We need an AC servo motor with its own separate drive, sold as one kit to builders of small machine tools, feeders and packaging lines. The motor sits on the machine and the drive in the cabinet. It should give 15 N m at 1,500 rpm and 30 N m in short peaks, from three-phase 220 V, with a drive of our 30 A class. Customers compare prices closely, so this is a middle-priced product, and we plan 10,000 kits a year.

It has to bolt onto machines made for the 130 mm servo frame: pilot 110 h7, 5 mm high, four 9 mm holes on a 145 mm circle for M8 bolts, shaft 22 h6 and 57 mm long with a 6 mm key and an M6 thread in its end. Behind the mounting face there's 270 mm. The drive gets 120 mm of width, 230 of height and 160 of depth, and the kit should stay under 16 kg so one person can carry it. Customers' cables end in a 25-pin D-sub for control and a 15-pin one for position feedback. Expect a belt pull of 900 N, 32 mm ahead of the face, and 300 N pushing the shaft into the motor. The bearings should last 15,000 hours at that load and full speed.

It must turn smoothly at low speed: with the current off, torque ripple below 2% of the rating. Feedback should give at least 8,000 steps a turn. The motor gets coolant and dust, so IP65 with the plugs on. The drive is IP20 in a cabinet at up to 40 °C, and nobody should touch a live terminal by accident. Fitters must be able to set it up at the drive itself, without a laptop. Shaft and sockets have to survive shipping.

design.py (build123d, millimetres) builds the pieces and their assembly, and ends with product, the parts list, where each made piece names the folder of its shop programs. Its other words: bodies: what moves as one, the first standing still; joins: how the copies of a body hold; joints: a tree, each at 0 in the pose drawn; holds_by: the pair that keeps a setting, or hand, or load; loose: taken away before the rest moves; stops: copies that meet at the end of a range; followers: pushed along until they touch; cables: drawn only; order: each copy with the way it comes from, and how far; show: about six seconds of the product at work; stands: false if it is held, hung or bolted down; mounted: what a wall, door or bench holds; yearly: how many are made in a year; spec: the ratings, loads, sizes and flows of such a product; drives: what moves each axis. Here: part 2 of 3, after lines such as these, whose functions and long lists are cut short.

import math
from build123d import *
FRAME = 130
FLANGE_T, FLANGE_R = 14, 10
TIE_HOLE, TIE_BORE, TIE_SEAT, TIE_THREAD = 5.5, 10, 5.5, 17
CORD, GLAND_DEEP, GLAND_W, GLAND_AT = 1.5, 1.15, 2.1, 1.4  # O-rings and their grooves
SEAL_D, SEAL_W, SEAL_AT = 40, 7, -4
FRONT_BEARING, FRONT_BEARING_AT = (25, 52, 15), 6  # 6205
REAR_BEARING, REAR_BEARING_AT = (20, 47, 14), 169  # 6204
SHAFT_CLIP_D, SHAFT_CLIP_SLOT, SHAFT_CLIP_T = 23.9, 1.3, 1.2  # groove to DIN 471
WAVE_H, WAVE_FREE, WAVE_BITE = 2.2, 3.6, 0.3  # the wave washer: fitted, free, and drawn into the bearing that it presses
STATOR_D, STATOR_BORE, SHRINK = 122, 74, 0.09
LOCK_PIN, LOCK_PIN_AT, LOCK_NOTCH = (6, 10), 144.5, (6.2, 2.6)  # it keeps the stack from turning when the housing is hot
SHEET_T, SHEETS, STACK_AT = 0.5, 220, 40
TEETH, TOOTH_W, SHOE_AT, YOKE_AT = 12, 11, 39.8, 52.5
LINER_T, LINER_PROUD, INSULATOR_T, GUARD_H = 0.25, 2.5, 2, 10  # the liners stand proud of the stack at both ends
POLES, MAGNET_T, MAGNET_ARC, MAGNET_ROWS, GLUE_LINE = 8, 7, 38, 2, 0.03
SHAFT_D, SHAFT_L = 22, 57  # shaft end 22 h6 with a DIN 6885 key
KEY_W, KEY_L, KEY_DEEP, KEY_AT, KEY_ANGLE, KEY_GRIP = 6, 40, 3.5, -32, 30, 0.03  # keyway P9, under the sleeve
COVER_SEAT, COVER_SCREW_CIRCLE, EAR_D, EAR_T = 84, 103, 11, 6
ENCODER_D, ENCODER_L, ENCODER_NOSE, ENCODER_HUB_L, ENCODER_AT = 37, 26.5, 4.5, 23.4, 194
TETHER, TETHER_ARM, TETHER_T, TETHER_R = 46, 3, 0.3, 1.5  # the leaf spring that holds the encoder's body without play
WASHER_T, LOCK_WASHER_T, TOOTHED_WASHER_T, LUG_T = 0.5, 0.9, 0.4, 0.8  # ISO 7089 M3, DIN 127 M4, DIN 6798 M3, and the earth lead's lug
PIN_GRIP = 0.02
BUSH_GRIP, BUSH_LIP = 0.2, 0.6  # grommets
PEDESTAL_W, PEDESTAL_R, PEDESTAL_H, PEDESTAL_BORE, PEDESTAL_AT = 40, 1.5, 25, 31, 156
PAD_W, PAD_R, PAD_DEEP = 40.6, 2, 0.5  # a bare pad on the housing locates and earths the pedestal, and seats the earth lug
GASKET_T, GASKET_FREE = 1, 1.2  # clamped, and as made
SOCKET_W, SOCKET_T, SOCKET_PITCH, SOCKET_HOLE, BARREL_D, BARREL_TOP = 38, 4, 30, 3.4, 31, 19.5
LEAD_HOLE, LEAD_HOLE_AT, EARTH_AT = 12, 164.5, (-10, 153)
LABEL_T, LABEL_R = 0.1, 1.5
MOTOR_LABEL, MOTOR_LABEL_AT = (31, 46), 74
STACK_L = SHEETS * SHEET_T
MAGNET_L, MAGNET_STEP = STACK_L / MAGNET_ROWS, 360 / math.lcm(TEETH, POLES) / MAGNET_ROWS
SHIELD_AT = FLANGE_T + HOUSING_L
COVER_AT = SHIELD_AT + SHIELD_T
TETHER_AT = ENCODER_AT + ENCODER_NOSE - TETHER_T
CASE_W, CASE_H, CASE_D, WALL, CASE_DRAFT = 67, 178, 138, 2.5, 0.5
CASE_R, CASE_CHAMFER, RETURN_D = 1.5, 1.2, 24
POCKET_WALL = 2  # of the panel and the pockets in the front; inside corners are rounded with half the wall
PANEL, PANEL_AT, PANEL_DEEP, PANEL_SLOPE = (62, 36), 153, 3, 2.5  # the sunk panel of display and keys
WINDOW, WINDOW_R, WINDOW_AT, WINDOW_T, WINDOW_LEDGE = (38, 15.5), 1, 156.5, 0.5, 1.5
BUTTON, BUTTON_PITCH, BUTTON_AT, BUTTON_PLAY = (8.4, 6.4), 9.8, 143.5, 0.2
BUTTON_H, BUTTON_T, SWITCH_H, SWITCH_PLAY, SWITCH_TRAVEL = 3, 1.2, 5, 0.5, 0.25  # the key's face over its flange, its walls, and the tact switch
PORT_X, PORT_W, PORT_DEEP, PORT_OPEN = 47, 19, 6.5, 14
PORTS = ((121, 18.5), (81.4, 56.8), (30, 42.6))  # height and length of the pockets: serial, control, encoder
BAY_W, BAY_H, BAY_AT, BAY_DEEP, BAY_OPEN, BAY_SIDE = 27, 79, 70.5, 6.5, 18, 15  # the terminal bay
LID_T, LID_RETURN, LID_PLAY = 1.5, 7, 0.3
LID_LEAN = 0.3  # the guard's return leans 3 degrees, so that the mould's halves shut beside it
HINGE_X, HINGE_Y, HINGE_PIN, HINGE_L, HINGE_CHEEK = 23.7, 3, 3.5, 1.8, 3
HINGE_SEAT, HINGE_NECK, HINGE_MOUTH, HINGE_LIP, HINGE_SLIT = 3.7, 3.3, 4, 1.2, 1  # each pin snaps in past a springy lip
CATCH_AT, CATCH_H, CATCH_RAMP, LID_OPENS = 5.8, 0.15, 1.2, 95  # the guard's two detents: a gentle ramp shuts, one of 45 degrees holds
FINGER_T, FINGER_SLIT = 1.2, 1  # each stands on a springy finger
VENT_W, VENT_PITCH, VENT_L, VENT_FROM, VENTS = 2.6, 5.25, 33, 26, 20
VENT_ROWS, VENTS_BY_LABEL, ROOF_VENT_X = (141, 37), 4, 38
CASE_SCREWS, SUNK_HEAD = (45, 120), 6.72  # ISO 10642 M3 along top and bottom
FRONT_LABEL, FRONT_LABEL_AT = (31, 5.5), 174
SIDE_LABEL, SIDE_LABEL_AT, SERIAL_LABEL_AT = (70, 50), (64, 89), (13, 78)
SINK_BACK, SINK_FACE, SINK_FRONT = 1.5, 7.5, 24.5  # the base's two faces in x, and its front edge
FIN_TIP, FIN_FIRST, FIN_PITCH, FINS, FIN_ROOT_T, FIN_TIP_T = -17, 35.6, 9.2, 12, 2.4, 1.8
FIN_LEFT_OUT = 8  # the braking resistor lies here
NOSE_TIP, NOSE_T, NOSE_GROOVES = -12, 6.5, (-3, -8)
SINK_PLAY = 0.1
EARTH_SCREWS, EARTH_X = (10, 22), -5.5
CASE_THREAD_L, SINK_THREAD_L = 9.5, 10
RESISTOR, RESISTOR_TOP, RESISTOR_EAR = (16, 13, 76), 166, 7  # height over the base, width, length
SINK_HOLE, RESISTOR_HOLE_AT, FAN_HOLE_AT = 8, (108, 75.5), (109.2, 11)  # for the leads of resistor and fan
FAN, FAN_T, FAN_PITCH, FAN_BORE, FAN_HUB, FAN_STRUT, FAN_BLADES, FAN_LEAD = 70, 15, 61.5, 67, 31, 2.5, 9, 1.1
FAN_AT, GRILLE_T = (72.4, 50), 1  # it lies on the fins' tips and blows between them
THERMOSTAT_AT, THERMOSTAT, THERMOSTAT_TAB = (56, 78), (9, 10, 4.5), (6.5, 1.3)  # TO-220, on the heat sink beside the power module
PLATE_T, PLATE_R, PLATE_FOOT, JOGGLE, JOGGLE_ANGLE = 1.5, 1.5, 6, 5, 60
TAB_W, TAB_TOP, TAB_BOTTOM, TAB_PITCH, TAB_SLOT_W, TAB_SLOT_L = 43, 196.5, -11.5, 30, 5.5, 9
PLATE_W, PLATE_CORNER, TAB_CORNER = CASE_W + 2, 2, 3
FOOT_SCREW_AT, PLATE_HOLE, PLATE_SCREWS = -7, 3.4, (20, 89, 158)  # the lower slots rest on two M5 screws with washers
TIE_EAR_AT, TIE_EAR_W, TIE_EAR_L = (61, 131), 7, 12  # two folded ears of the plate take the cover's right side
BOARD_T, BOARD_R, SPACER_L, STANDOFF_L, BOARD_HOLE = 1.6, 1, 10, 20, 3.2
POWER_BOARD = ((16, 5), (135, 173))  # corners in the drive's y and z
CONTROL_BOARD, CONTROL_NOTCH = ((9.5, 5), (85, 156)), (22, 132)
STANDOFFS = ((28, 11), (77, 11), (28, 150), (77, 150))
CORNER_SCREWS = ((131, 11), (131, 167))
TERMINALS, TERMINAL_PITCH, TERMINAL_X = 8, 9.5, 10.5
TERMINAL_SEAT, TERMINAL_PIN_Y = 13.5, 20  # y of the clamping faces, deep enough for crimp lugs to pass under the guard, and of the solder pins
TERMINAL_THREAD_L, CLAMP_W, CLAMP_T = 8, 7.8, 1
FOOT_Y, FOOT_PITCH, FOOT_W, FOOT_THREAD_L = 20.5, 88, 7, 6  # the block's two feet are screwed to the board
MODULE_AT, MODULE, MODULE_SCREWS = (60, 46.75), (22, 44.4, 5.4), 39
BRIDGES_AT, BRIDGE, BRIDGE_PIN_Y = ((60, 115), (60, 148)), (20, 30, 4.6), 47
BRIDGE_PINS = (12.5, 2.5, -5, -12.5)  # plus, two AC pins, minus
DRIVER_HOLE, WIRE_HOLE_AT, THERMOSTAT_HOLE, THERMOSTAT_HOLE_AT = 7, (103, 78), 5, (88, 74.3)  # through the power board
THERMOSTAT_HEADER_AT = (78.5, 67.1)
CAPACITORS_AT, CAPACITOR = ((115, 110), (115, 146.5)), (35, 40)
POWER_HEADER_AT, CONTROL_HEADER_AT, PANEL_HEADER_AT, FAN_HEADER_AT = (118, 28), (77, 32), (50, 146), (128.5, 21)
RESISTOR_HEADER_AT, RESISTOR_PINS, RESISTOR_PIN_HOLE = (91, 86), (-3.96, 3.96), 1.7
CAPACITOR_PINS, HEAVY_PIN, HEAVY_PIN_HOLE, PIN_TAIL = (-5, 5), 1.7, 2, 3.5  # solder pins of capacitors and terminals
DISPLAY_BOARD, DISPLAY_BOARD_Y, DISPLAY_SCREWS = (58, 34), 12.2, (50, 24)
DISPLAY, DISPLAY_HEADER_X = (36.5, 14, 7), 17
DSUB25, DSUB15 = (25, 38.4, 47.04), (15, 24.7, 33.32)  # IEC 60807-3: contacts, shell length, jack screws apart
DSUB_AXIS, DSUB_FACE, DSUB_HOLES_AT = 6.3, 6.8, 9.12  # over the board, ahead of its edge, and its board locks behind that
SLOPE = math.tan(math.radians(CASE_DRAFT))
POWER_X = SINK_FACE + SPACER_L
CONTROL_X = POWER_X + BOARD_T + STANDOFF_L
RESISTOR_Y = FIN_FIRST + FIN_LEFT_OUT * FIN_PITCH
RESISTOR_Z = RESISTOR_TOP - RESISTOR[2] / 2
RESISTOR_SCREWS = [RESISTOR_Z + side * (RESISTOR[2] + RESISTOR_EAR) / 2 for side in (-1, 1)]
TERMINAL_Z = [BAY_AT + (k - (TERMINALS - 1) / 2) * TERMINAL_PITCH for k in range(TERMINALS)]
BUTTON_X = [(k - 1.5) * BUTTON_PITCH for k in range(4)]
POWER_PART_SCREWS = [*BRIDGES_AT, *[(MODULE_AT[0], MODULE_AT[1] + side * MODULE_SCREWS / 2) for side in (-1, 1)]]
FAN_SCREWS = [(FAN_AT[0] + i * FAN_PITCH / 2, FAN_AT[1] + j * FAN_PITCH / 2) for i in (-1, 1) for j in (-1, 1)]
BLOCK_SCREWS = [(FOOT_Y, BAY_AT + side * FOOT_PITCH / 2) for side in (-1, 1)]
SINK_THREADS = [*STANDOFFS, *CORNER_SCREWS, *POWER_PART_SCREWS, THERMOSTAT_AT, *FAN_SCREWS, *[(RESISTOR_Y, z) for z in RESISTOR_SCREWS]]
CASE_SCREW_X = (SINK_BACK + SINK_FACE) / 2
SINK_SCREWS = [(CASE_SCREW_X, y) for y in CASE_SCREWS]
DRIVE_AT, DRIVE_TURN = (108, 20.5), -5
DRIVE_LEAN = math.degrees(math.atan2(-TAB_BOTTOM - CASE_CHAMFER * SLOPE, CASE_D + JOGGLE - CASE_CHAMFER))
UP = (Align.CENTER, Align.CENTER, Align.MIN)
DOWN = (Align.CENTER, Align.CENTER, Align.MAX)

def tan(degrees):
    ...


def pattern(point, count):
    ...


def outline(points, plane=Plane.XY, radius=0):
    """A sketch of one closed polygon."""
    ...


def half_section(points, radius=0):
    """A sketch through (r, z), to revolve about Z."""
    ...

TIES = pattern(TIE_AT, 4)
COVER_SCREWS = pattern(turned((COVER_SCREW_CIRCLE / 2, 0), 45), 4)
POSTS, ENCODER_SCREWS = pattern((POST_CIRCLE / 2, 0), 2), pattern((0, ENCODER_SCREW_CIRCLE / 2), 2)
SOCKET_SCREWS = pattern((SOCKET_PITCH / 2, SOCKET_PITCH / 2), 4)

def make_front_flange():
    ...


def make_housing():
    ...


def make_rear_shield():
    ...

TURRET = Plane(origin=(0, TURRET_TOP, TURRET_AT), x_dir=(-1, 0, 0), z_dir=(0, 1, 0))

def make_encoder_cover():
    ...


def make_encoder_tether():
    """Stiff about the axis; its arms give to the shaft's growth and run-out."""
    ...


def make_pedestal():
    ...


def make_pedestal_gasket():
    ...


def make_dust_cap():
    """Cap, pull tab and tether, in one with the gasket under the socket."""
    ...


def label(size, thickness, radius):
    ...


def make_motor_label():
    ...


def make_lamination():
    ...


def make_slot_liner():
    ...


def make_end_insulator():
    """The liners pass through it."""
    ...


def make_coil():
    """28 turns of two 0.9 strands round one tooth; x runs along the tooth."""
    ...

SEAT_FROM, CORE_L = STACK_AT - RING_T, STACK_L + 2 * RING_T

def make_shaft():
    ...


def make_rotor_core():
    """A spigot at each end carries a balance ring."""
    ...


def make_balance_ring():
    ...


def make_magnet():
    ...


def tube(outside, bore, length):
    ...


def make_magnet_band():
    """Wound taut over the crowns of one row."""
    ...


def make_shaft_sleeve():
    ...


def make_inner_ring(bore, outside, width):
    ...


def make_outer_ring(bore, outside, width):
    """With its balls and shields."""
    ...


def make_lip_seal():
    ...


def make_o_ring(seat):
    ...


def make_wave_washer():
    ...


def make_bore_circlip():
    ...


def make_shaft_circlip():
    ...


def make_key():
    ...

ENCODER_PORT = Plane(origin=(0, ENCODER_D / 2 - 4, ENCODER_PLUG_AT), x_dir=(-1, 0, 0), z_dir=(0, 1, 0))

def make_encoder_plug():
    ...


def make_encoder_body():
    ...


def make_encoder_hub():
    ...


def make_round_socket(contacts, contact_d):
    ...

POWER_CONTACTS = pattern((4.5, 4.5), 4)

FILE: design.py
SIGNAL_CONTACTS = [(0, 0), *pattern((4.2, 0), 4), *pattern((8.5, 0), 10)]


def make_earth_lug():
    with BuildPart() as lug:
        with BuildSketch():
            Circle(4)
            SlotCenterPoint((6, 0), (10, 0), 3.5)
            Circle(2.15, mode=Mode.SUBTRACT)
        extrude(amount=LUG_T)
    return lug.part


def make_lock_washer():
    """DIN 127 B, M4, pressed flat."""
    with BuildPart() as washer:
        add(tube(7.6, 4.6, LOCK_WASHER_T))
        with Locations(Location((3.8, 0, LOCK_WASHER_T / 2), (30, 0, 0))):
            Box(3.8, 0.3, 4 * LOCK_WASHER_T, mode=Mode.SUBTRACT)
    return washer.part


def make_toothed_washer():
    """DIN 6798 A, M3, pressed flat."""
    with BuildPart() as washer:
        with BuildSketch():
            Circle(3)
            Circle(1.6, mode=Mode.SUBTRACT)
            with PolarLocations(3, 9):
                Rectangle(1.4, 0.3, mode=Mode.SUBTRACT)
        extrude(amount=TOOTHED_WASHER_T)
    return washer.part


def make_wire_bush(hole, wall):
    """z = 0 is the underside of its head; its lip catches behind the wall."""
    r, neck = hole / 2, (hole + BUSH_GRIP) / 2
    with BuildPart() as bush:
        revolve(half_section([(r - 1, 1.2), (r + 0.5, 1.2), (r + 0.8, 0.9), (r + 0.8, 0), (neck, 0), (neck, -wall), (r + BUSH_LIP, -wall), (r - 0.3, -wall - 1.5), (r - 1, -wall - 1.5)]), Axis.Z)
    return bush.part


def make_cap_screw(d, length):
    head, socket = {3: (5.5, 2.5), 4: (7, 3), 5: (8.5, 4)}[d]
    with BuildPart() as screw:
        revolve(half_section([(0, -length), (0.38 * d, -length), (d / 2, 0.12 * d - length), (d / 2, 0), (head / 2, 0), (head / 2, 0.9 * d), (head / 2 - 0.08 * d, d), (0, d)]), Axis.Z)
        with BuildSketch(Plane.XY.offset(d)):
            RegularPolygon(socket / 2, 6, major_radius=False)
        extrude(amount=-0.55 * d, mode=Mode.SUBTRACT)
    return screw.part


def make_pan_screw(d, length):
    head, high = {2.5: (5, 2.1), 2.9: (5.5, 2.4), 3: (5.6, 2.4), 4: (8, 3.1)}[d]
    with BuildPart() as screw:
        revolve(half_section([(0, -length), (0.38 * d, -length), (d / 2, 0.12 * d - length), (d / 2, 0), (head / 2, 0), (head / 2, 0.45 * high), (0.3 * head, high), (0, high)]), Axis.Z)
        with BuildSketch(Plane.XY.offset(high)):
            Rectangle(d, d / 4)
            Rectangle(d / 4, d)
        extrude(amount=-0.55 * high, mode=Mode.SUBTRACT)
    return screw.part


def make_sunk_screw(length):
    with BuildPart() as screw:
        revolve(half_section([(0, -length), (1.2, -length), (1.5, 0.3 - length), (1.5, 1.5 - SUNK_HEAD / 2), (SUNK_HEAD / 2, 0), (0, 0)]), Axis.Z)
        with BuildSketch():
            RegularPolygon(1, 6, major_radius=False)
        extrude(amount=-1.3, mode=Mode.SUBTRACT)
    return screw.part


def make_grooved_pin(d, length):
    """As driven in: the ridges beside its three grooves bite into a drilled hole."""
    with BuildPart() as pin:
        Cylinder(d / 2 + PIN_GRIP, length, align=UP)
        chamfer(pin.edges().filter_by(GeomType.CIRCLE), d / 10)
        with BuildSketch():
            with PolarLocations(d / 2, 3):
                RegularPolygon(0.6, 3, rotation=180)
        extrude(amount=length, mode=Mode.SUBTRACT)
    return pin.part


# ---------------------------------------------------------------- drive: made pieces
def front(y):
    """The plane across the drive at y; its normal points to the front."""
    return Plane.XZ.offset(-y)


def case_body(inset, start, radius=0):
    """The drafted outside of the cover (inset 0) or its room (inset = its wall), from y = start to the rear."""
    inset -= start * SLOPE
    with BuildPart() as body:
        with BuildSketch(front(start)) as section:
            with Locations((inset, inset)):
                Rectangle(CASE_W - 2 * inset, CASE_H - 2 * inset, align=(Align.MIN, Align.MIN))
            if radius:
                fillet(section.vertices(), radius)
        extrude(amount=start - CASE_D)
        draft(body.faces() - body.faces().filter_by(Axis.Y), front(start), CASE_DRAFT)
    return body.part


def case_screw_seats(places=(*SINK_SCREWS, TIE_EAR_AT)):
    """Planes of the countersunk screws' heads, just under the cover's bottom and top."""
    return [Plane(origin=(x, y, CASE_H / 2 + side * (CASE_H / 2 + y * SLOPE - 0.1)), x_dir=(1, 0, 0), z_dir=(0, 0, side)) for side in (-1, 1) for x, y in places]


VENT_Y = [VENT_FROM + k * VENT_PITCH for k in range(VENTS)]
PANEL_BACK, PORT_BACK, BAY_BACK = PANEL_DEEP + POCKET_WALL, PORT_DEEP + POCKET_WALL, BAY_DEEP + POCKET_WALL
DISPLAY_BOSSES = [(CASE_W / 2 + i * DISPLAY_SCREWS[0] / 2, PANEL_AT + j * DISPLAY_SCREWS[1] / 2) for i in (-1, 1) for j in (-1, 1)]


def rounded_room(start):
    """The room between the cover's four walls, from y = start to the rear, with its corners rounded."""
    with BuildPart() as room:
        add(case_body(WALL, start))
        fillet(room.edges() - room.edges().group_by(Axis.Y)[-1], WALL / 2)
    return room.part


def pocket_back(centres, size, back, taper=1):
    """What stands behind a pocket of the cover's front, as far as y = back, with its root blended into the front wall."""
    with BuildPart() as pad:
        with BuildSketch(front(WALL)):
            with Locations(*centres):
                RectangleRounded(*size, POCKET_WALL)
        extrude(amount=WALL - back, taper=taper)
        Box(4 * CASE_W, WALL, 4 * CASE_H, align=(Align.CENTER, Align.MIN, Align.CENTER))
        fillet([edge for face in pad.faces().filter_by(Axis.Y) for root in face.inner_wires() for edge in root.edges()], POCKET_WALL / 2)
    return pad.part


def case_room():
    """The inside of the cover, open to the rear and toward the heat sink, with what stands behind the front."""
    ports = (PORTS[-1][0] - PORTS[-1][1] / 2 - POCKET_WALL, PORTS[0][0] + PORTS[0][1] / 2 + POCKET_WALL)
    hinges = [(HINGE_X + HINGE_SLIT, BAY_AT + side * (BAY_H + HINGE_L) / 2) for side in (-1, 1)]
    with BuildPart() as room:
        add(rounded_room(WALL))
        add(pocket_back([(CASE_W / 2, PANEL_AT)], (2 * CASE_W, PANEL[1] + POCKET_WALL), PANEL_BACK + WALL, 20), mode=Mode.SUBTRACT)
        add(rounded_room(PANEL_BACK))
        with Locations((-2 * WALL, 0, 0)):
            add(case_body(WALL, RETURN_D))
        add(pocket_back([(PORT_X, sum(ports) / 2)], (PORT_W + 2 * POCKET_WALL, ports[1] - ports[0]), PORT_BACK), mode=Mode.SUBTRACT)
        add(pocket_back([(0, BAY_AT)], (2 * BAY_W + 4.4, BAY_H + 6), BAY_BACK), mode=Mode.SUBTRACT)
        add(pocket_back(hinges, (HINGE_SEAT + HINGE_LIP + HINGE_SLIT + 4, HINGE_L + 2 * HINGE_SLIT + 4), BAY_BACK), mode=Mode.SUBTRACT)
        with BuildSketch(front(PANEL_BACK)):
            with Locations(*DISPLAY_BOSSES):
                Circle(3)
        extrude(amount=PANEL_BACK - DISPLAY_BOARD_Y, taper=1, mode=Mode.SUBTRACT)
        with BuildSketch(front(DISPLAY_BOARD_Y)):
            with Locations(*DISPLAY_BOSSES):
                Circle(1.2)  # pilots of the 2.9 tapping screws
        extrude(amount=DISPLAY_BOARD_Y - PANEL_BACK, taper=0.5)
    return room.part


def catch_section(x, root, tip, middle=0):
    """The pair of ramped detents, above and below the terminal bay's middle."""
    ramps = ((CATCH_AT - (tip - root), root), (CATCH_AT, tip), (CATCH_AT + CATCH_RAMP, root))
    return outline([*[(y, middle + z) for y, z in ramps], *[(y, middle - z) for y, z in reversed(ramps)]], Plane.YZ.offset(x))


def make_drive_cover():
    middle = CASE_W / 2
    with BuildPart() as cover:
        add(case_body(0, 0, CASE_R))
        chamfer(cover.edges().group_by(Axis.Y)[0], CASE_CHAMFER)
        add(case_room(), mode=Mode.SUBTRACT)
        # sunk panel with window and keys
        for y, slope in ((0, 0), (PANEL_DEEP, PANEL_SLOPE)):
            with BuildSketch(front(y)):
                with Locations((middle, PANEL_AT)):
                    RectangleRounded(PANEL[0] - 2 * slope, PANEL[1] - slope, 1)
        loft(ruled=True, mode=Mode.SUBTRACT)
        with BuildSketch(front(PANEL_DEEP)):
            with Locations((middle, WINDOW_AT)):
                RectangleRounded(WINDOW[0] + 0.4, WINDOW[1] + 0.4, WINDOW_R)
        extrude(amount=-WINDOW_T, mode=Mode.SUBTRACT)
        with BuildSketch(front(PANEL_DEEP)):
            with Locations((middle, WINDOW_AT)):
                RectangleRounded(WINDOW[0] - 2 * WINDOW_LEDGE, WINDOW[1] - 2 * WINDOW_LEDGE, 0.5)
            with Locations(*[(middle + x, BUTTON_AT) for x in BUTTON_X]):
                RectangleRounded(BUTTON[0] + 2 * BUTTON_PLAY, BUTTON[1] + 2 * BUTTON_PLAY, 1.2)
        extrude(amount=PANEL_DEEP - PANEL_BACK, mode=Mode.SUBTRACT)
        # pockets of the three ports
        for z, long in PORTS:
            with BuildSketch(front(0)):
                with Locations((PORT_X, z)):
                    RectangleRounded(PORT_W, long, 0.6)
            extrude(amount=-PORT_DEEP, taper=1, mode=Mode.SUBTRACT)
            with BuildSketch(front(PORT_DEEP)):
                with Locations((PORT_X, z)):
                    RectangleRounded(PORT_OPEN, long - 2.6, 0.5)
            extrude(amount=PORT_DEEP - PORT_BACK, mode=Mode.SUBTRACT)
        # terminal bay, open to the left for the wires, with snap seats for the guard's pins
        with BuildSketch(front(0)):
            with Locations((0, BAY_AT)):
                Rectangle(2 * BAY_W, BAY_H)
        extrude(amount=-BAY_DEEP, taper=1, mode=Mode.SUBTRACT)
        with BuildSketch(front(0)):
            with Locations((0, BAY_AT)):
                Rectangle(2 * BAY_OPEN + 0.4, BAY_H)
        extrude(amount=-BAY_SIDE, taper=1, mode=Mode.SUBTRACT)
        with BuildSketch(Plane.XY.offset(BAY_AT)):
            with Locations((HINGE_X, HINGE_Y)):
                Circle(HINGE_SEAT / 2)
                Rectangle(HINGE_NECK, HINGE_Y, align=(Align.CENTER, Align.MAX))
            add(outline([(HINGE_X + side * w / 2, y) for side, w, y in ((-1, HINGE_MOUTH, 0), (1, HINGE_MOUTH, 0), (1, HINGE_NECK, HINGE_Y / 2), (-1, HINGE_NECK, HINGE_Y / 2))]))
        extrude(amount=BAY_H / 2 + HINGE_L, both=True, mode=Mode.SUBTRACT)
        lip, end = HINGE_X + HINGE_SEAT / 2 + HINGE_LIP, BAY_H / 2 + HINGE_L
        slit = [(HINGE_X, end - 0.1), (lip, end - 0.1), (lip, BAY_H / 2 - 1), (lip + HINGE_SLIT, BAY_H / 2 - 1), (lip + HINGE_SLIT, end + HINGE_SLIT), (HINGE_X, end + HINGE_SLIT)]
        for side in (-1, 1):
            extrude(outline([(x, BAY_AT + side * z) for x, z in slit[::side]], front(0)), -BAY_DEEP, taper=0.5, mode=Mode.SUBTRACT)
        extrude(catch_section(-1, BAY_H / 2 - LID_PLAY, BAY_H / 2 + CATCH_H, BAY_AT), LID_T + 1, dir=(1, 0, 0), mode=Mode.SUBTRACT)
        # vents and screws
        with BuildSketch(Plane.YZ.offset(CASE_W - WALL - 0.5)):
            with Locations(*[(y, z) for y in VENT_Y for z in VENT_ROWS]):
                SlotOverall(VENT_L, VENT_W, rotation=90)
            with Locations(*[(y, SIDE_LABEL_AT[1]) for y in VENT_Y[-VENTS_BY_LABEL:]]):
                SlotOverall(SIDE_LABEL[1] + 6, VENT_W, rotation=90)
        extrude(amount=2 * WALL, mode=Mode.SUBTRACT)
        with BuildSketch(Plane.XY.offset(-WALL)):
            with Locations(*[(ROOF_VENT_X, y) for y in VENT_Y[1:]]):
                SlotOverall(VENT_L, VENT_W)
        extrude(amount=CASE_H + 2 * WALL, mode=Mode.SUBTRACT)
        with Locations(*case_screw_seats()):
            CounterSinkHole(1.7, SUNK_HEAD / 2, 2 * WALL, 90)
    return cover.part


RETURN_OUTSIDE, RETURN_INSIDE = ([(x + LID_LEAN, LID_T), (x, LID_RETURN)] for x in (0, LID_T))  # the guard's return, from root to rim


def make_terminal_guard():
    long = BAY_H - 2 * LID_PLAY
    with BuildPart() as guard:
        with BuildSketch():
            with BuildLine():
                Polyline((HINGE_X, 0), (0.8, 0), *RETURN_OUTSIDE, RETURN_INSIDE[1])
                FilletPolyline(*RETURN_INSIDE[::-1], (HINGE_X, LID_T), radius=LID_T / 2)
                rims = [CenterArc((HINGE_X, HINGE_Y), r, -90, 90) for r in (HINGE_Y, HINGE_Y - LID_T)]
                Line(rims[0] @ 1, rims[1] @ 1)
            make_face()
        extrude(amount=long / 2, both=True)
        for side in (-1, 1):
            end = Plane.XY.offset(side * (long / 2 - HINGE_CHEEK))
            with BuildSketch(end):
                with Locations((HINGE_X, HINGE_Y)):
                    Rectangle(HINGE_PIN, HINGE_Y - LID_T, align=(Align.CENTER, Align.MAX))
            extrude(amount=side * HINGE_CHEEK)
            with BuildSketch(end):
                with Locations((HINGE_X, HINGE_Y)):
                    Circle(HINGE_PIN / 2)
            extrude(amount=side * (HINGE_CHEEK + HINGE_L))
        extrude(catch_section(0.15, long / 2, BAY_H / 2 + CATCH_H), LID_T - 0.45, dir=(1, 0, 0))
        with BuildSketch(front(LID_T)):
            with GridLocations(0, long - 2 * FINGER_T - FINGER_SLIT, 1, 2):
                Rectangle(4 * LID_T, FINGER_SLIT)
        extrude(amount=-LID_RETURN, taper=-1, mode=Mode.SUBTRACT)
    return guard.part


def make_display_window():
    return label(WINDOW, WINDOW_T, WINDOW_R)


def make_front_label():
    return label(FRONT_LABEL, LABEL_T, LABEL_R)


def make_side_label():
    return label(SIDE_LABEL, LABEL_T, LABEL_R)


def make_key_cap():
    """z = 0 is the front of its flange, behind the panel."""
    with BuildPart() as cap:
        with BuildSketch():
            RectangleRounded(*BUTTON, 1)
        extrude(amount=BUTTON_H, taper=1.5)
        chamfer(cap.edges().group_by(Axis.Z)[-1], 0.3)
        with BuildSketch():
            RectangleRounded(BUTTON[0] + 0.6, BUTTON[1] + 2.4, 1)
        extrude(amount=-BUTTON_T)
        with BuildSketch(Plane.XY.offset(-BUTTON_T)):
            RectangleRounded(BUTTON[0] - 2 * BUTTON_T, BUTTON[1] - 2 * BUTTON_T, 0.5)
        extrude(amount=BUTTON_H, taper=1.5, mode=Mode.SUBTRACT)
        with Locations((0, 0, BUTTON_H - BUTTON_T)):
            Cone(0.8, 0.9, DISPLAY_BOARD_Y - SWITCH_H - SWITCH_PLAY - PANEL_BACK + BUTTON_H - BUTTON_T, align=DOWN)  # stem on the switch
    return cap.part


def sink_section():
    """The extrusion's outline in the drive's x and y."""
    points = [(SINK_FACE, CASE_D), (SINK_FACE, SINK_FRONT)]
    for x in NOSE_GROOVES:
        points += [(x + 0.6, SINK_FRONT), (x, SINK_FRONT + 0.6), (x - 0.6, SINK_FRONT)]
    points += [(NOSE_TIP + 1.5, SINK_FRONT), (NOSE_TIP, SINK_FRONT + 1.5), (NOSE_TIP, SINK_FRONT + NOSE_T), (SINK_BACK, SINK_FRONT + NOSE_T)]
    for y in (FIN_FIRST + k * FIN_PITCH for k in range(FINS) if k != FIN_LEFT_OUT):
        points += [(SINK_BACK, y - FIN_ROOT_T / 2), (FIN_TIP + 0.4, y - FIN_TIP_T / 2), (FIN_TIP, y - FIN_TIP_T / 2 + 0.4),
                   (FIN_TIP, y + FIN_TIP_T / 2 - 0.4), (FIN_TIP + 0.4, y + FIN_TIP_T / 2), (SINK_BACK, y + FIN_ROOT_T / 2)]
    return points


def sink_end(y, side):
    """z of the heat sink's lower (-1) or upper (1) end at y: the ends follow the cover's draft."""
    return CASE_H / 2 + side * (CASE_H / 2 - WALL - SINK_PLAY + y * SLOPE)


def make_heat_sink():
    with BuildPart() as sink:
        extrude(outline(sink_section()), CASE_H, dir=(0, 0, 1))
        extrude(outline([(y, sink_end(y, side)) for y, side in ((0, -1), (CASE_D + 1, -1), (CASE_D + 1, 1), (0, 1))], Plane.YZ), CASE_W, both=True, mode=Mode.INTERSECT)
        with BuildSketch(Plane.YZ.offset(SINK_FACE)):
            with Locations(*SINK_THREADS):
                Circle(1.5)  # M3
            with Locations(RESISTOR_HOLE_AT, FAN_HOLE_AT):
                Circle(SINK_HOLE / 2)
        extrude(amount=-SINK_THREAD_L, mode=Mode.SUBTRACT)
        with Locations(*case_screw_seats(SINK_SCREWS)):
            Hole(1.5, WALL + CASE_THREAD_L)  # M3
        with BuildSketch(front(CASE_D)):
            with Locations(*[(CASE_SCREW_X, z) for z in PLATE_SCREWS]):
                Circle(1.5)  # M3
        extrude(amount=CASE_THREAD_L, mode=Mode.SUBTRACT)
        with BuildSketch(front(SINK_FRONT)):
            with Locations(*[(EARTH_X, z) for z in EARTH_SCREWS]):
                Circle(2)  # M4
        extrude(amount=-NOSE_T, mode=Mode.SUBTRACT)
    return sink.part


FOOT_SLOT_L = FOOT_SCREW_AT + TAB_SLOT_W / 2 - TAB_BOTTOM
JOGGLE_RUN = JOGGLE / tan(JOGGLE_ANGLE)
JOGGLE_TOP, JOGGLE_BOTTOM = CASE_H + 2.5, PLATE_FOOT - 2.5  # where the plate's middle line turns into each tab


def make_mounting_plate():
    """Flat in x and y, which are the drive's x and z; z = 0 lies on the heat sink, and the tabs step back to -z."""
    middle, half = CASE_W / 2, PLATE_T / 2
    line = [(TAB_BOTTOM, -half - JOGGLE), (JOGGLE_BOTTOM - JOGGLE_RUN, -half - JOGGLE), (JOGGLE_BOTTOM, -half), (JOGGLE_TOP, -half), (JOGGLE_TOP + JOGGLE_RUN, -half - JOGGLE), (TAB_TOP, -half - JOGGLE)]
    with BuildPart() as plate:
        with BuildSketch(Plane.YZ.offset(middle)):
            with BuildLine():
                FilletPolyline(*line, radius=PLATE_R + half)
            trace(line_width=PLATE_T)
        extrude(amount=CASE_W, both=True)
        with BuildSketch():
            with Locations((middle, CASE_H / 2)):
                RectangleRounded(PLATE_W, CASE_H - 2 * PLATE_FOOT, PLATE_CORNER)
            with Locations((middle, CASE_H)):
                RectangleRounded(PLATE_W / 2, CASE_H / 2, PLATE_CORNER, align=Align.MAX)
            with Locations((middle, (TAB_TOP + TAB_BOTTOM) / 2)):
                RectangleRounded(TAB_W, TAB_TOP - TAB_BOTTOM, TAB_CORNER)
            with Locations(*[(middle + side * TAB_PITCH / 2, 0) for side in (-1, 1)]):
                for end, deep in ((TAB_TOP, TAB_SLOT_L), (TAB_BOTTOM, FOOT_SLOT_L)):
                    with Locations((0, end)):
                        SlotOverall(2 * deep, TAB_SLOT_W, rotation=90, mode=Mode.SUBTRACT)
            with Locations(*[(CASE_SCREW_X, z) for z in PLATE_SCREWS]):
                Circle(PLATE_HOLE / 2, mode=Mode.SUBTRACT)
        extrude(amount=-2 * JOGGLE, mode=Mode.INTERSECT)
        # the two ears, folded forward under the cover's top and bottom
        low, high = (sink_end(TIE_EAR_AT[1], side) - side * half for side in (-1, 1))
        with BuildSketch(Plane.YZ.offset(TIE_EAR_AT[0])):
            with BuildLine():
                FilletPolyline((low, TIE_EAR_L), (low, -half), (high, -half), (high, TIE_EAR_L), radius=PLATE_R + half)
            trace(line_width=PLATE_T)
        extrude(amount=TIE_EAR_W / 2, both=True)
        fillet(plate.edges().group_by(Axis.Z)[-1].filter_by(Axis.Y), PLATE_CORNER)
        with Locations(Plane.XZ):
            with Locations((TIE_EAR_AT[0], CASE_D - TIE_EAR_AT[1])):
                Cylinder(1.5, CASE_H, align=DOWN, mode=Mode.SUBTRACT)  # M3
    return plate.part


def corners(low, high):
    return [low, (high[0], low[1]), high, (low[0], high[1])]


POWER_OUTLINE = corners(*POWER_BOARD)
POWER_HOLES = [*[(p, BOARD_HOLE) for p in (*STANDOFFS, *CORNER_SCREWS, *BLOCK_SCREWS)], *[(p, DRIVER_HOLE) for p in (*POWER_PART_SCREWS, WIRE_HOLE_AT, FAN_HOLE_AT)],
               (THERMOSTAT_HOLE_AT, THERMOSTAT_HOLE)]
POWER_PIN_HOLES = [*[((TERMINAL_PIN_Y, z), HEAVY_PIN_HOLE) for z in TERMINAL_Z], *[((y + pin, z), HEAVY_PIN_HOLE) for y, z in CAPACITORS_AT for pin in CAPACITOR_PINS],
                   *[((RESISTOR_HEADER_AT[0], RESISTOR_HEADER_AT[1] + pin), RESISTOR_PIN_HOLE) for pin in RESISTOR_PINS]]
CONTROL_OUTLINE = [*corners(*CONTROL_BOARD)[:3], (CONTROL_NOTCH[0], CONTROL_BOARD[1][1]), CONTROL_NOTCH, (CONTROL_BOARD[0][0], CONTROL_NOTCH[1])]
CONTROL_HOLES = [(p, BOARD_HOLE) for p in STANDOFFS]
BOARD_LOCK_HOLES = [((CONTROL_BOARD[0][0] + DSUB_HOLES_AT, z + side * socket[2] / 2), BOARD_HOLE) for (z, _), socket in zip(PORTS[1:], (DSUB25, DSUB15)) for side in (-1, 1)]
DISPLAY_OUTLINE = corners((-DISPLAY_BOARD[0] / 2, -DISPLAY_BOARD[1] / 2), (DISPLAY_BOARD[0] / 2, DISPLAY_BOARD[1] / 2))
DISPLAY_HOLES = [((x - CASE_W / 2, z - PANEL_AT), BOARD_HOLE) for x, z in DISPLAY_BOSSES]


def bare_board(points, holes):
    with BuildPart() as board:
        extrude(outline(points, radius=BOARD_R), BOARD_T, dir=(0, 0, 1))
        for at, d in holes:
            with Locations(at):
                Hole(d / 2)
    return board.part


def make_power_board():
    return bare_board(POWER_OUTLINE, POWER_HOLES + POWER_PIN_HOLES)


def make_control_board():
    return bare_board(CONTROL_OUTLINE, CONTROL_HOLES + BOARD_LOCK_HOLES)


def make_display_board():
    return bare_board(DISPLAY_OUTLINE, DISPLAY_HOLES)


# ---------------------------------------------------------------- drive: bought parts
def make_terminal_block():
    """A right-angle barrier block under the power board's front edge, in the drive's x and y."""
    wide, long = 2 * (POWER_X - TERMINAL_X), TERMINALS * TERMINAL_PITCH + 1.5
    with BuildPart() as block:
        with Locations((TERMINAL_X, LID_T, 0)):
            Box(wide, FOOT_Y + FOOT_W / 2 - LID_T, long, align=(Align.CENTER, Align.MIN, Align.CENTER))
        with BuildSketch(front(TERMINAL_SEAT)):
            with Locations(*[(TERMINAL_X - 1.5, z - BAY_AT) for z in TERMINAL_Z]):
                Rectangle(wide, TERMINAL_PITCH - 1.2)
        extrude(amount=TERMINAL_SEAT, mode=Mode.SUBTRACT)
        with BuildSketch(Plane.YZ.offset(POWER_X)):
            with Locations((FOOT_Y, 0)):
                SlotCenterToCenter(FOOT_PITCH, FOOT_W, rotation=90)
            with Locations(*[(y, z - BAY_AT) for y, z in BLOCK_SCREWS]):
                Circle(1.5, mode=Mode.SUBTRACT)  # M3
        extrude(amount=-FOOT_THREAD_L)
        with BuildSketch(front(TERMINAL_SEAT)):
            with Locations(*[(TERMINAL_X, z - BAY_AT) for z in TERMINAL_Z]):
                Circle(2)  # M4
        extrude(amount=-TERMINAL_THREAD_L, mode=Mode.SUBTRACT)
        with BuildSketch(Plane.YZ.offset(POWER_X)):
            with Locations(*[(TERMINAL_PIN_Y, z - BAY_AT) for z in TERMINAL_Z]):
                Circle(HEAVY_PIN / 2)
        extrude(amount=PIN_TAIL)
    return block.part


def make_terminal_clamp():
    with BuildPart() as clamp:
        with BuildSketch():
            RectangleRounded(CLAMP_W, CLAMP_W, 0.8)
            Circle(2.1, mode=Mode.SUBTRACT)
        extrude(amount=CLAMP_T)
    return clamp.part


def make_thermostat():
    """z = 0 lies on the heat sink, with the origin in its screw hole; its leads leave along +x."""
    (long, wide, high), (tab, thick) = THERMOSTAT, THERMOSTAT_TAB
    with BuildPart() as thermostat:
        Box(tab, wide, thick, align=UP)
        Hole(1.8)
        with Locations(((tab + long) / 2, 0, 0)):
            Box(long, wide, high, align=UP)
    return thermostat.part


def make_power_module():
    """z = 0 lies on the heat sink; two rows of leads rise to the board."""
    with BuildPart() as module:
        Box(*MODULE, align=UP)
        with Locations(*[(0, side * MODULE_SCREWS / 2) for side in (-1, 1)]):
            Hole(1.7)
        for x, row in ((12.6, (0, 2.35, 5.95, 8.3, 10.65, 14.25, 16.6, 20.2, 22.55, 24.9, 28.5, 30.85, 34.45, 36.8, 39.15, 41.5)), (-12.6, (0.25, 4.95, 9.65, 14.35, 20.85, 27.35, 32.05, 36.75, 41.45))):
            with Locations(*[(x, y - 20.85, 3) for y in row]):
                Box(0.5, 0.9, SPACER_L - 3, align=UP)
            with Locations(*[(0.92 * x, y - 20.85, 3) for y in row]):
                Box(2.2, 0.9, 0.5, align=UP)
    return module.part


def make_bridge():
    """z = 0 lies on the heat sink; the leads are bent up, and their shoulders carry the board."""
    reach = BRIDGE_PIN_Y - BRIDGES_AT[0][0]
    with BuildPart() as bridge:
        Box(*BRIDGE, align=UP)
        Hole(1.7)
        with Locations(*[(reach, y, 2.5) for y in BRIDGE_PINS]):
            Box(0.7, 2.2, SPACER_L - 2.5, align=UP)
            Box(5, 2.2, 0.7, align=(Align.MIN, Align.CENTER, Align.MIN))
    return bridge.part


def make_capacitor():
    with BuildPart() as can:
        Cylinder(CAPACITOR[0] / 2, CAPACITOR[1], align=UP)
        fillet(can.edges().filter_by(GeomType.CIRCLE), 1.5)
        with Locations(*[(x, 0) for x in CAPACITOR_PINS]):
            Cylinder(HEAVY_PIN / 2, PIN_TAIL, align=DOWN)
    return can.part


def make_braking_resistor():
    """z = 0 lies on the heat sink's base."""
    high, wide, long = RESISTOR
    with BuildPart() as resistor:
        Box(wide, long, high, align=UP)
        chamfer(resistor.edges().filter_by(Axis.Y).group_by(Axis.Z)[-1], 1)
        Box(wide - 3, long + 2 * RESISTOR_EAR, 1, align=UP)
        with Locations(*[(0, z - RESISTOR_Z) for z in RESISTOR_SCREWS]):
            Hole(1.7)
    return resistor.part


def fan_outline(hole):
    with BuildSketch() as sketch:
        RectangleRounded(FAN, FAN, 4)
        with GridLocations(FAN_PITCH, FAN_PITCH, 2, 2):
            Circle(hole / 2, mode=Mode.SUBTRACT)
    return sketch.sketch

def make_fan_frame():
    """Its outlet lies on z = 0, and its leads leave along +x."""
    with BuildPart() as frame:
        extrude(fan_outline(4.3), FAN_T)
        Hole(FAN_BORE / 2)
        with BuildSketch():
            Circle(FAN_HUB / 2)
            with PolarLocations(0, 3):
                Rectangle(FAN_BORE / 2 + 0.5, 3.6, align=(Align.MIN, Align.CENTER))
        extrude(amount=FAN_STRUT)
    return frame.part


def make_fan_rotor():
    low, high, tip = FAN_STRUT + 0.4, FAN_T - 0.8, FAN_BORE / 2 - 0.8
    with BuildPart() as blade:
        for r, lean in ((FAN_HUB / 2 - 1.5, 45), (tip - 0.6, 27)):
            with BuildSketch(Plane.YZ.offset(r)):
                with Locations((0, (low + high) / 2)):
                    Rectangle((high - low - 1.4) / math.sin(math.radians(lean)), 0.8, rotation=lean)
        loft()
    with BuildPart() as rotor:
        with Locations((0, 0, low)):
            Cylinder(FAN_HUB / 2, high - low, align=UP)
        fillet(rotor.edges().group_by(Axis.Z)[-1], 0.6)
        with PolarLocations(0, FAN_BLADES):
            add(blade.part)
    return rotor.part


def make_fan_grille():
    with BuildPart() as grille:
        with BuildSketch():
            add(fan_outline(3.4))
            for k in range(3):
                add(Circle(FAN_BORE / 2 - 6 * k, mode=Mode.PRIVATE) - Circle(FAN_BORE / 2 - 6 * k - 4.8, mode=Mode.PRIVATE), mode=Mode.SUBTRACT)
            with PolarLocations(0, 2, start_angle=45, angular_range=180):
                Rectangle(FAN, 2)
        extrude(amount=GRILLE_T)
    return grille.part


def make_small_plug():
    with BuildPart() as plug:
        with Locations((0, 0, 1.2)):
            Box(3.2, 2.2, 4.2, align=UP)
            with Locations((0, 1.1)):
                Box(1.6, 1, 4.2, align=UP)  # key
    return plug.part


def make_small_header():
    with BuildPart() as header:
        Box(4.25, 3.2, 4.2, align=UP)
        add(make_small_plug(), mode=Mode.SUBTRACT)
    return header.part


def make_standoff(length):
    flats, stud, pitch = 5.5, 6, 0.5
    with BuildPart() as standoff:
        Cylinder(0.59 * flats, length, align=UP)
        chamfer(standoff.edges().filter_by(GeomType.CIRCLE), 0.08 * flats)
        with BuildSketch():
            RegularPolygon(flats / 2, 6, major_radius=False, rotation=30)
        extrude(amount=length, mode=Mode.INTERSECT)
        with Locations((0, 0, length)):
            Hole(1.5, stud)  # M3
        Cylinder(1.5 - 0.65 * pitch, 1.5 * pitch, align=DOWN)  # undercut
        with Locations((0, 0, -1.5 * pitch)):
            Cylinder(1.5, stud - 1.5 * pitch, align=DOWN)  # M3
        chamfer(standoff.edges().group_by(Axis.Z)[0], 0.6 * pitch)
    return standoff.part


def d_outline(long, wide):
    """The D of a D-sub shell, lengthwise along y."""
    lean = wide * tan(10)
    return outline([(wide / 2, -long / 2), (wide / 2, long / 2), (-wide / 2, long / 2 - lean), (-wide / 2, lean - long / 2)], radius=2)


def make_dsub_shell(contacts, long, pitch):
    """Flange, shell and jack screws; z = 0 is the board's edge, +z the way it faces."""
    with BuildPart() as shell:
        with BuildSketch():
            RectangleRounded(2 * DSUB_AXIS, pitch + 6, 1)
        extrude(amount=0.8)
        extrude(d_outline(long, 7.9), DSUB_FACE, dir=(0, 0, 1))
        extrude(d_outline(long - 1.4, 6.5), DSUB_FACE, dir=(0, 0, 1), mode=Mode.SUBTRACT)
        with BuildSketch():
            with Locations((0, -pitch / 2), (0, pitch / 2)):
                RegularPolygon(2.4, 6, major_radius=False)
        extrude(amount=DSUB_FACE)
        with Locations((0, -pitch / 2, DSUB_FACE), (0, pitch / 2, DSUB_FACE)):
            Hole(1.3, 5)  # 4-40 UNC
    return shell.part


def make_dsub_insert(contacts, long, pitch):
    with BuildPart() as insert:
        Box(2 * DSUB_AXIS, pitch + 6, 12.5, align=DOWN)
        extrude(d_outline(long - 1.4, 6.5), DSUB_FACE, dir=(0, 0, 1))
        with Locations(*[(1.42 * (-1) ** k, (k - contacts // 2) * 2.77 / 2, DSUB_FACE) for k in range(contacts)]):
            Hole(0.65, 5)
    return insert.part


def make_mini_din_shell():
    with BuildPart() as shell:
        Box(2 * DSUB_AXIS, 14, 2, align=UP)
        Hole(5.2)
    return shell.part


def make_mini_din_insert():
    with BuildPart() as insert:
        Box(2 * DSUB_AXIS, 14, 11, align=DOWN)
        Cylinder(5.2, 2, align=UP)
        with BuildSketch(Plane.XY.offset(2)):
            Circle(4.8)
            Circle(4.1, mode=Mode.SUBTRACT)
            with Locations(*[(x, side * y) for x, y in ((2.1, 1.3), (0, 2.6), (-2.1, 1.3)) for side in (-1, 1)]):
                Circle(0.5)
            Rectangle(2.2, 1.6)
        extrude(amount=-7, mode=Mode.SUBTRACT)
    return insert.part


def make_box_header(ways):
    """IEC 60603-13, lengthwise along y."""
    long = 1.27 * ways + 7.6
    with BuildPart() as header:
        Box(8.9, long, 9, align=UP)
        with Locations((0, 0, 2.5)):
            Box(6.2, long - 2.8, 7, align=UP, mode=Mode.SUBTRACT)
        with Locations((-3.5, 0, 2.5)):
            Box(3, 4.2, 7, align=UP, mode=Mode.SUBTRACT)  # keyway
    return header.part


def make_ribbon_plug(ways):
    with BuildPart() as plug:
        with Locations((0, 0, 2.5)):
            Box(6.2, 1.27 * ways + 4.8, 10.5, align=UP)
        with Locations((-3.3, 0, 2.5)):
            Box(1.4, 3.8, 6, align=UP)  # key
    return plug.part


def make_resistor_header():
    with BuildPart() as header:
        Box(8.5, 11.8, 3.2, align=UP)
        with Locations(*[(0, y) for y in RESISTOR_PINS]):
            Box(1.14, 1.14, 10.9, align=UP)
            Box(1.14, 1.14, PIN_TAIL, align=DOWN)
        with Locations((-3.6, 0)):
            Box(1.3, 7, 9.4, align=UP)  # latch wall, which keys the plug
    return header.part


def make_resistor_plug():
    with BuildPart() as plug:
        with Locations((0, 0, 3.2)):
            Box(5.9, 11.8, 13, align=UP)
            with Locations(*[(0, y) for y in RESISTOR_PINS]):
                Box(1.14, 1.14, 8, align=UP, mode=Mode.SUBTRACT)
    return plug.part


def make_led_display():
    """Five digits of seven segments."""
    with BuildPart() as display:
        Box(*DISPLAY, align=UP)
        with BuildSketch(Plane.XY.offset(DISPLAY[2])):
            with GridLocations(6.9, 0, 5, 1):
                with GridLocations(0, 4.2, 1, 3):
                    Rectangle(3, 0.8)
                with GridLocations(4.2, 4.2, 2, 2):
                    Rectangle(0.8, 3.2)
        extrude(amount=-0.2, mode=Mode.SUBTRACT)
    return display.part


def make_switch_body():
    leg = [(2.7, 1), (2.7, 1.3), (3.7, 1.3), (3.7, 0.3), (4.5, 0.3), (4.5, 0), (3.4, 0), (3.4, 1)]
    with BuildPart() as body:
        Box(6, 6, 3.1, align=UP)
        Box(5.7, 5.7, 3.5, align=UP)
        with GridLocations(4.56, 4.56, 2, 2):
            Cylinder(0.42, 3.7, align=UP)
        with Locations((0, 0, 3.5)):
            Hole(1.85, 0.8 + SWITCH_TRAVEL)
        for side in (-1, 1):
            for y in (-2.25, 2.25):
                extrude(outline([(side * x, z) for x, z in leg], Plane.XZ.offset(y)), 0.35, both=True)
    return body.part


def make_switch_button():
    with BuildPart() as button:
        with Locations((0, 0, SWITCH_H)):
            Cylinder(1.75, 2.3, align=DOWN)
        chamfer(button.edges().group_by(Axis.Z)[-1], 0.15)
    return button.part


# ---------------------------------------------------------------- places
MOTOR = Location(Plane(origin=(0, 0, FRAME / 2), x_dir=(-1, 0, 0), z_dir=(0, 1, 0)))
ROTOR = MOTOR * Rot(0, 0, -KEY_ANGLE)
HOUSING_TOP = MOTOR * Location(Plane(origin=(0, FRAME / 2, 0), x_dir=(-1, 0, 0), z_dir=(0, 1, 0)))
PAD = HOUSING_TOP * Pos(0, 0, -PAD_DEEP)
PEDESTAL = PAD * Pos(0, PEDESTAL_AT)
SOCKET_SEATS = [PEDESTAL * Pos(0, 0, PEDESTAL_H), MOTOR * Pos(0, 0, COVER_AT) * Location(TURRET)]
DRIVE = Pos(*DRIVE_AT) * Rot(0, 0, DRIVE_TURN) * Rot(DRIVE_LEAN, 0, 0) * Pos(0, -CASE_CHAMFER, CASE_CHAMFER * SLOPE)
FLIP = Rot(180, 0, 0)


def on_axis(z, x=0, y=0):
    return MOTOR * Pos(x, y, z)


def on_rotor(z, angle=0):
    return ROTOR * Pos(0, 0, z) * Rot(0, 0, angle)


def on_side(x, at=(0, 0)):
    """On a plane of the drive that faces right, at (y, z)."""
    return DRIVE * Location(Plane.YZ.offset(x)) * Pos(*at)


def on_wall(at):
    """On the cover's drafted right wall, at (y, z)."""
    return on_side(CASE_W + at[0] * SLOPE, at) * Rot(0, -CASE_DRAFT, 0)


def on_front(y, x, z):
    return DRIVE * Location(front(y)) * Pos(x, z)


DISPLAY_BACK = on_front(DISPLAY_BOARD_Y + BOARD_T, CASE_W / 2, PANEL_AT)
DISPLAY_FRONT = DISPLAY_BACK * Pos(0, 0, BOARD_T)
SWITCH_PLACES = [DISPLAY_FRONT * Pos(x, BUTTON_AT - PANEL_AT) * Rot(0, 0, 90) for x in BUTTON_X]
PORT_PLACES = [on_front(CONTROL_BOARD[0][0], PORT_X, z) for z, _ in PORTS]
WIDE_HEADERS = [on_side(POWER_X + BOARD_T, POWER_HEADER_AT), on_side(CONTROL_X + BOARD_T, CONTROL_HEADER_AT)]
NARROW_HEADERS = [on_side(CONTROL_X + BOARD_T, PANEL_HEADER_AT) * Rot(0, 0, 90), DISPLAY_BACK * Pos(DISPLAY_HEADER_X, 0) * FLIP]
RESISTOR_HEADER = on_side(POWER_X + BOARD_T, RESISTOR_HEADER_AT)
FAN_PLACE, FAN_HEADER = on_side(FIN_TIP, FAN_AT) * FLIP, on_side(POWER_X + BOARD_T, FAN_HEADER_AT)
THERMOSTAT_PLACE, THERMOSTAT_HEADER = on_side(SINK_FACE, THERMOSTAT_AT), on_side(POWER_X + BOARD_T, THERMOSTAT_HEADER_AT)
MAGNET_ROW_PLACES = [on_rotor(STACK_AT + row * MAGNET_L, row * MAGNET_STEP) for row in range(MAGNET_ROWS)]
GLAND_MIDDLE = GLAND_AT + GLAND_W / 2

if __name__ == "__main__":
    lamination, liner, coil, insulator, magnet = make_lamination(), make_slot_liner(), make_coil(), make_end_insulator(), make_magnet()
    balance_ring, dust_cap, key_cap = make_balance_ring(), make_dust_cap(), make_key_cap()
    washer, lock_washer = tube(7, 3.2, WASHER_T), make_lock_washer()
    m5x20, m3x6, m3x8, m3x10, m4x6 = make_cap_screw(5, 20), make_pan_screw(3, 6), make_pan_screw(3, 8), make_pan_screw(3, 10), make_pan_screw(4, 6)
    assembly = Compound(children=[
        MOTOR * make_front_flange(),  # Front flange-1
        on_axis(FLANGE_T) * make_housing(),  # Housing-1
        on_axis(SHIELD_AT) * make_rear_shield(),  # Rear shield-1
        on_axis(COVER_AT) * make_encoder_cover(),  # Encoder cover-1
        *[on_axis(TIE_SEAT, x, y) * FLIP * m5x20 for x, y in TIES],  # Shield screw
        *[on_axis(COVER_AT - TIE_SEAT, x, y) * m5x20 for x, y in TIES],  # Shield screw
        *[on_axis(COVER_AT + EAR_T, x, y) * make_cap_screw(4, 12) for x, y in COVER_SCREWS],  # Encoder cover screw
        *[on_axis(z) * make_o_ring(STATOR_D) for z in (FLANGE_T + GLAND_MIDDLE, SHIELD_AT - GLAND_MIDDLE)],  # Shield O-ring
        on_axis(COVER_AT + GLAND_MIDDLE) * make_o_ring(COVER_SEAT),  # Cover O-ring-1
        on_axis(SEAL_AT) * make_lip_seal(),  # Lip seal-1
        on_axis(FRONT_BEARING_AT) * make_outer_ring(*FRONT_BEARING),  # Front bearing outer-1
        on_axis(FRONT_BEARING_AT) * make_inner_ring(*FRONT_BEARING),  # Front bearing inner-1
        on_axis(REAR_BEARING_AT) * make_outer_ring(*REAR_BEARING),  # Rear bearing outer-1
        on_axis(REAR_BEARING_AT) * make_inner_ring(*REAR_BEARING),  # Rear bearing inner-1
        on_axis(FRONT_BEARING_AT + FRONT_BEARING[2]) * make_bore_circlip(),  # Bore circlip-1
        on_rotor(FRONT_BEARING_AT - SHAFT_CLIP_T) * make_shaft_circlip(),  # Shaft circlip-1
        on_axis(REAR_BEARING_AT + REAR_BEARING[2] - WAVE_BITE) * make_wave_washer(),  # Wave washer-1
        *[on_axis(STACK_AT + k * SHEET_T) * lamination for k in range(SHEETS)],  # Stator lamination
        on_axis(LOCK_PIN_AT, 0, STATOR_D / 2 - LOCK_NOTCH[1] + 0.1) * Rot(-90, 0, 0) * make_grooved_pin(*LOCK_PIN),  # Stator pin-1
        *[on_axis(STACK_AT - LINER_PROUD) * Rot(0, 0, (k + 0.5) * 360 / TEETH) * liner for k in range(TEETH)],  # Slot liner
        on_axis(STACK_AT) * FLIP * insulator,  # End insulator-1
        on_axis(STACK_AT + STACK_L) * insulator,  # End insulator-2
        *[on_axis(STACK_AT + STACK_L / 2) * Rot(0, 0, k * 360 / TEETH) * coil for k in range(TEETH)],  # Stator coil
        ROTOR * make_shaft(),  # Shaft-1
        on_rotor(SEAT_FROM) * make_rotor_core(),  # Rotor core-1
        *[on_rotor(z) * balance_ring for z in (SEAT_FROM, STACK_AT + STACK_L)],  # Balance ring
        *[row * Rot(0, 0, k * 360 / POLES) * magnet for row in MAGNET_ROW_PLACES for k in range(POLES)],  # Rotor magnet
        *[row * make_magnet_band() for row in MAGNET_ROW_PLACES],  # Magnet band
        ROTOR * Location(Plane(origin=(0, SHAFT_D / 2 - KEY_DEEP, KEY_AT), x_dir=(0, 0, 1), z_dir=(0, 1, 0))) * make_key(),  # Parallel key-1
        on_rotor(-SHAFT_L) * make_shaft_sleeve(),  # Shaft sleeve-1
        on_axis(TETHER_AT) * make_encoder_tether(),  # Encoder tether-1
        *[on_axis(TETHER_AT, x, y) * FLIP * make_pan_screw(2.5, 5) for x, y in ENCODER_SCREWS],  # Encoder screw
        *[on_axis(TETHER_AT + TETHER_T, x, y) * washer for x, y in POSTS],  # Tether washer
        *[on_axis(TETHER_AT + TETHER_T + WASHER_T, x, y) * m3x8 for x, y in POSTS],  # Tether screw
        on_axis(ENCODER_AT) * make_encoder_body(),  # Encoder body-1
        on_axis(ENCODER_AT) * Location(ENCODER_PORT) * make_encoder_plug(),  # Encoder plug-1
        on_rotor(ENCODER_AT) * make_encoder_hub(),  # Encoder hub-1
        on_rotor(ENCODER_AT + ENCODER_HUB_L) * lock_washer,  # Lock washer-1
        on_rotor(ENCODER_AT + ENCODER_HUB_L + LOCK_WASHER_T) * make_cap_screw(4, 16),  # Encoder bolt-1
        PAD * Pos(*EARTH_AT) * make_earth_lug(),  # Earth lug-1
        PAD * Pos(*EARTH_AT, LUG_T) * lock_washer,  # Lock washer-2
        PAD * Pos(*EARTH_AT, LUG_T + LOCK_WASHER_T) * m4x6,  # Earth lug screw-1
        PAD * Pos(0, LEAD_HOLE_AT) * make_wire_bush(LEAD_HOLE, 4.4 - PAD_DEEP),  # Motor lead bush-1
        PEDESTAL * Pos(0, 0, (GASKET_T - GASKET_FREE) / 2) * make_pedestal_gasket(),  # Pedestal gasket-1
        PEDESTAL * make_pedestal(),  # Pedestal-1
        *[seat * dust_cap for seat in SOCKET_SEATS],  # Dust cap
        SOCKET_SEATS[0] * Pos(0, 0, GASKET_T) * make_round_socket(POWER_CONTACTS, 2.5),  # Power socket-1
        SOCKET_SEATS[1] * Pos(0, 0, GASKET_T) * make_round_socket(SIGNAL_CONTACTS, 1.5),  # Encoder socket-1
        *[SOCKET_SEATS[0] * Pos(x, y, GASKET_T + SOCKET_T) * make_toothed_washer() for x, y in SOCKET_SCREWS],  # Earthing washer
        *[SOCKET_SEATS[0] * Pos(x, y, GASKET_T + SOCKET_T + TOOTHED_WASHER_T) * make_pan_screw(3, 35) for x, y in SOCKET_SCREWS],  # Pedestal screw
        *[SOCKET_SEATS[1] * Pos(x, y, GASKET_T + SOCKET_T) * m3x10 for x, y in SOCKET_SCREWS],  # Socket screw
        HOUSING_TOP * Pos(0, MOTOR_LABEL_AT) * make_motor_label(),  # Motor label-1
        DRIVE * make_heat_sink(),  # Heat sink-1
        on_front(CASE_D, 0, 0) * make_mounting_plate(),  # Mounting plate-1
        *[on_front(CASE_D + PLATE_T, CASE_SCREW_X, z) * FLIP * m3x8 for z in PLATE_SCREWS],  # Plate screw
        *[on_front(SINK_FRONT, EARTH_X, z) * lock_washer for z in EARTH_SCREWS],  # Lock washer
        *[on_front(SINK_FRONT - LOCK_WASHER_T, EARTH_X, z) * m4x6 for z in EARTH_SCREWS],  # Earth screw
        on_side(SINK_BACK, (RESISTOR_Y, RESISTOR_Z)) * FLIP * make_braking_resistor(),  # Braking resistor-1
        *[on_side(SINK_BACK - 1, (RESISTOR_Y, z)) * FLIP * m3x6 for z in RESISTOR_SCREWS],  # Resistor screw
        *[on_side(SINK_FACE, at) * make_wire_bush(SINK_HOLE, SINK_FACE - SINK_BACK) for at in (RESISTOR_HOLE_AT, FAN_HOLE_AT)],  # Sink lead bush
        FAN_PLACE * make_fan_frame(),  # Fan frame-1
        FAN_PLACE * make_fan_rotor(),  # Fan rotor-1
        FAN_PLACE * Pos(0, 0, FAN_T) * make_fan_grille(),  # Fan grille-1
        *[on_side(FIN_TIP - FAN_T - GRILLE_T, at) * FLIP * make_cap_screw(3, 40) for at in FAN_SCREWS],  # Fan screw
        THERMOSTAT_PLACE * make_thermostat(),  # Thermostat-1
        THERMOSTAT_PLACE * Pos(0, 0, THERMOSTAT_TAB[1]) * m3x6,  # Thermostat screw-1
        *[on_side(SINK_FACE, at) * make_standoff(SPACER_L) for at in (*STANDOFFS, *CORNER_SCREWS)],  # Spacer
        on_side(POWER_X) * make_power_board(),  # Power board-1
        on_side(SINK_FACE, MODULE_AT) * make_power_module(),  # Power module-1
        *[on_side(SINK_FACE, at) * make_bridge() for at in BRIDGES_AT],  # Bridge rectifier
        *[on_side(SINK_FACE + high, at) * m3x10 for at, high in zip(POWER_PART_SCREWS, (BRIDGE[2], BRIDGE[2], MODULE[2], MODULE[2]))],  # Power part screw
        DRIVE * Pos(0, 0, BAY_AT) * make_terminal_block(),  # Terminal block-1
        *[on_side(POWER_X + BOARD_T, at) * m3x6 for at in BLOCK_SCREWS],  # Block screw
        *[on_front(TERMINAL_SEAT, TERMINAL_X, z) * make_terminal_clamp() for z in TERMINAL_Z],  # Terminal clamp
        *[on_front(TERMINAL_SEAT - CLAMP_T, TERMINAL_X, z) * lock_washer for z in TERMINAL_Z],  # Lock washer
        *[on_front(TERMINAL_SEAT - CLAMP_T - LOCK_WASHER_T, TERMINAL_X, z) * make_pan_screw(4, 8) for z in TERMINAL_Z],  # Terminal screw
        *[on_side(POWER_X + BOARD_T, at) * make_capacitor() for at in CAPACITORS_AT],  # Bus capacitor
        RESISTOR_HEADER * make_resistor_header(),  # Resistor header-1
        RESISTOR_HEADER * make_resistor_plug(),  # Resistor plug-1
        FAN_HEADER * make_small_header(),  # Fan header-1
        FAN_HEADER * make_small_plug(),  # Fan plug-1
        THERMOSTAT_HEADER * make_small_header(),  # Thermostat header-1
        THERMOSTAT_HEADER * make_small_plug(),  # Thermostat plug-1
        *[on_side(POWER_X + BOARD_T, at) * make_standoff(STANDOFF_L) for at in STANDOFFS],  # Standoff
        *[on_side(POWER_X + BOARD_T, at) * m3x6 for at in CORNER_SCREWS],  # Board screw
        on_side(CONTROL_X) * make_control_board(),  # Control board-1
        *[on_side(CONTROL_X + BOARD_T, at) * m3x6 for at in STANDOFFS],  # Board screw
        PORT_PLACES[0] * make_mini_din_shell(),  # Serial port shell-1
        PORT_PLACES[0] * make_mini_din_insert(),  # Serial port insert-1
        PORT_PLACES[1] * make_dsub_shell(*DSUB25),  # Control port shell-1
        PORT_PLACES[1] * make_dsub_insert(*DSUB25),  # Control port insert-1
        PORT_PLACES[2] * make_dsub_shell(*DSUB15),  # Encoder port shell-1
        PORT_PLACES[2] * make_dsub_insert(*DSUB15),  # Encoder port insert-1
        *[place * make_box_header(20) for place in WIDE_HEADERS],  # Wide header
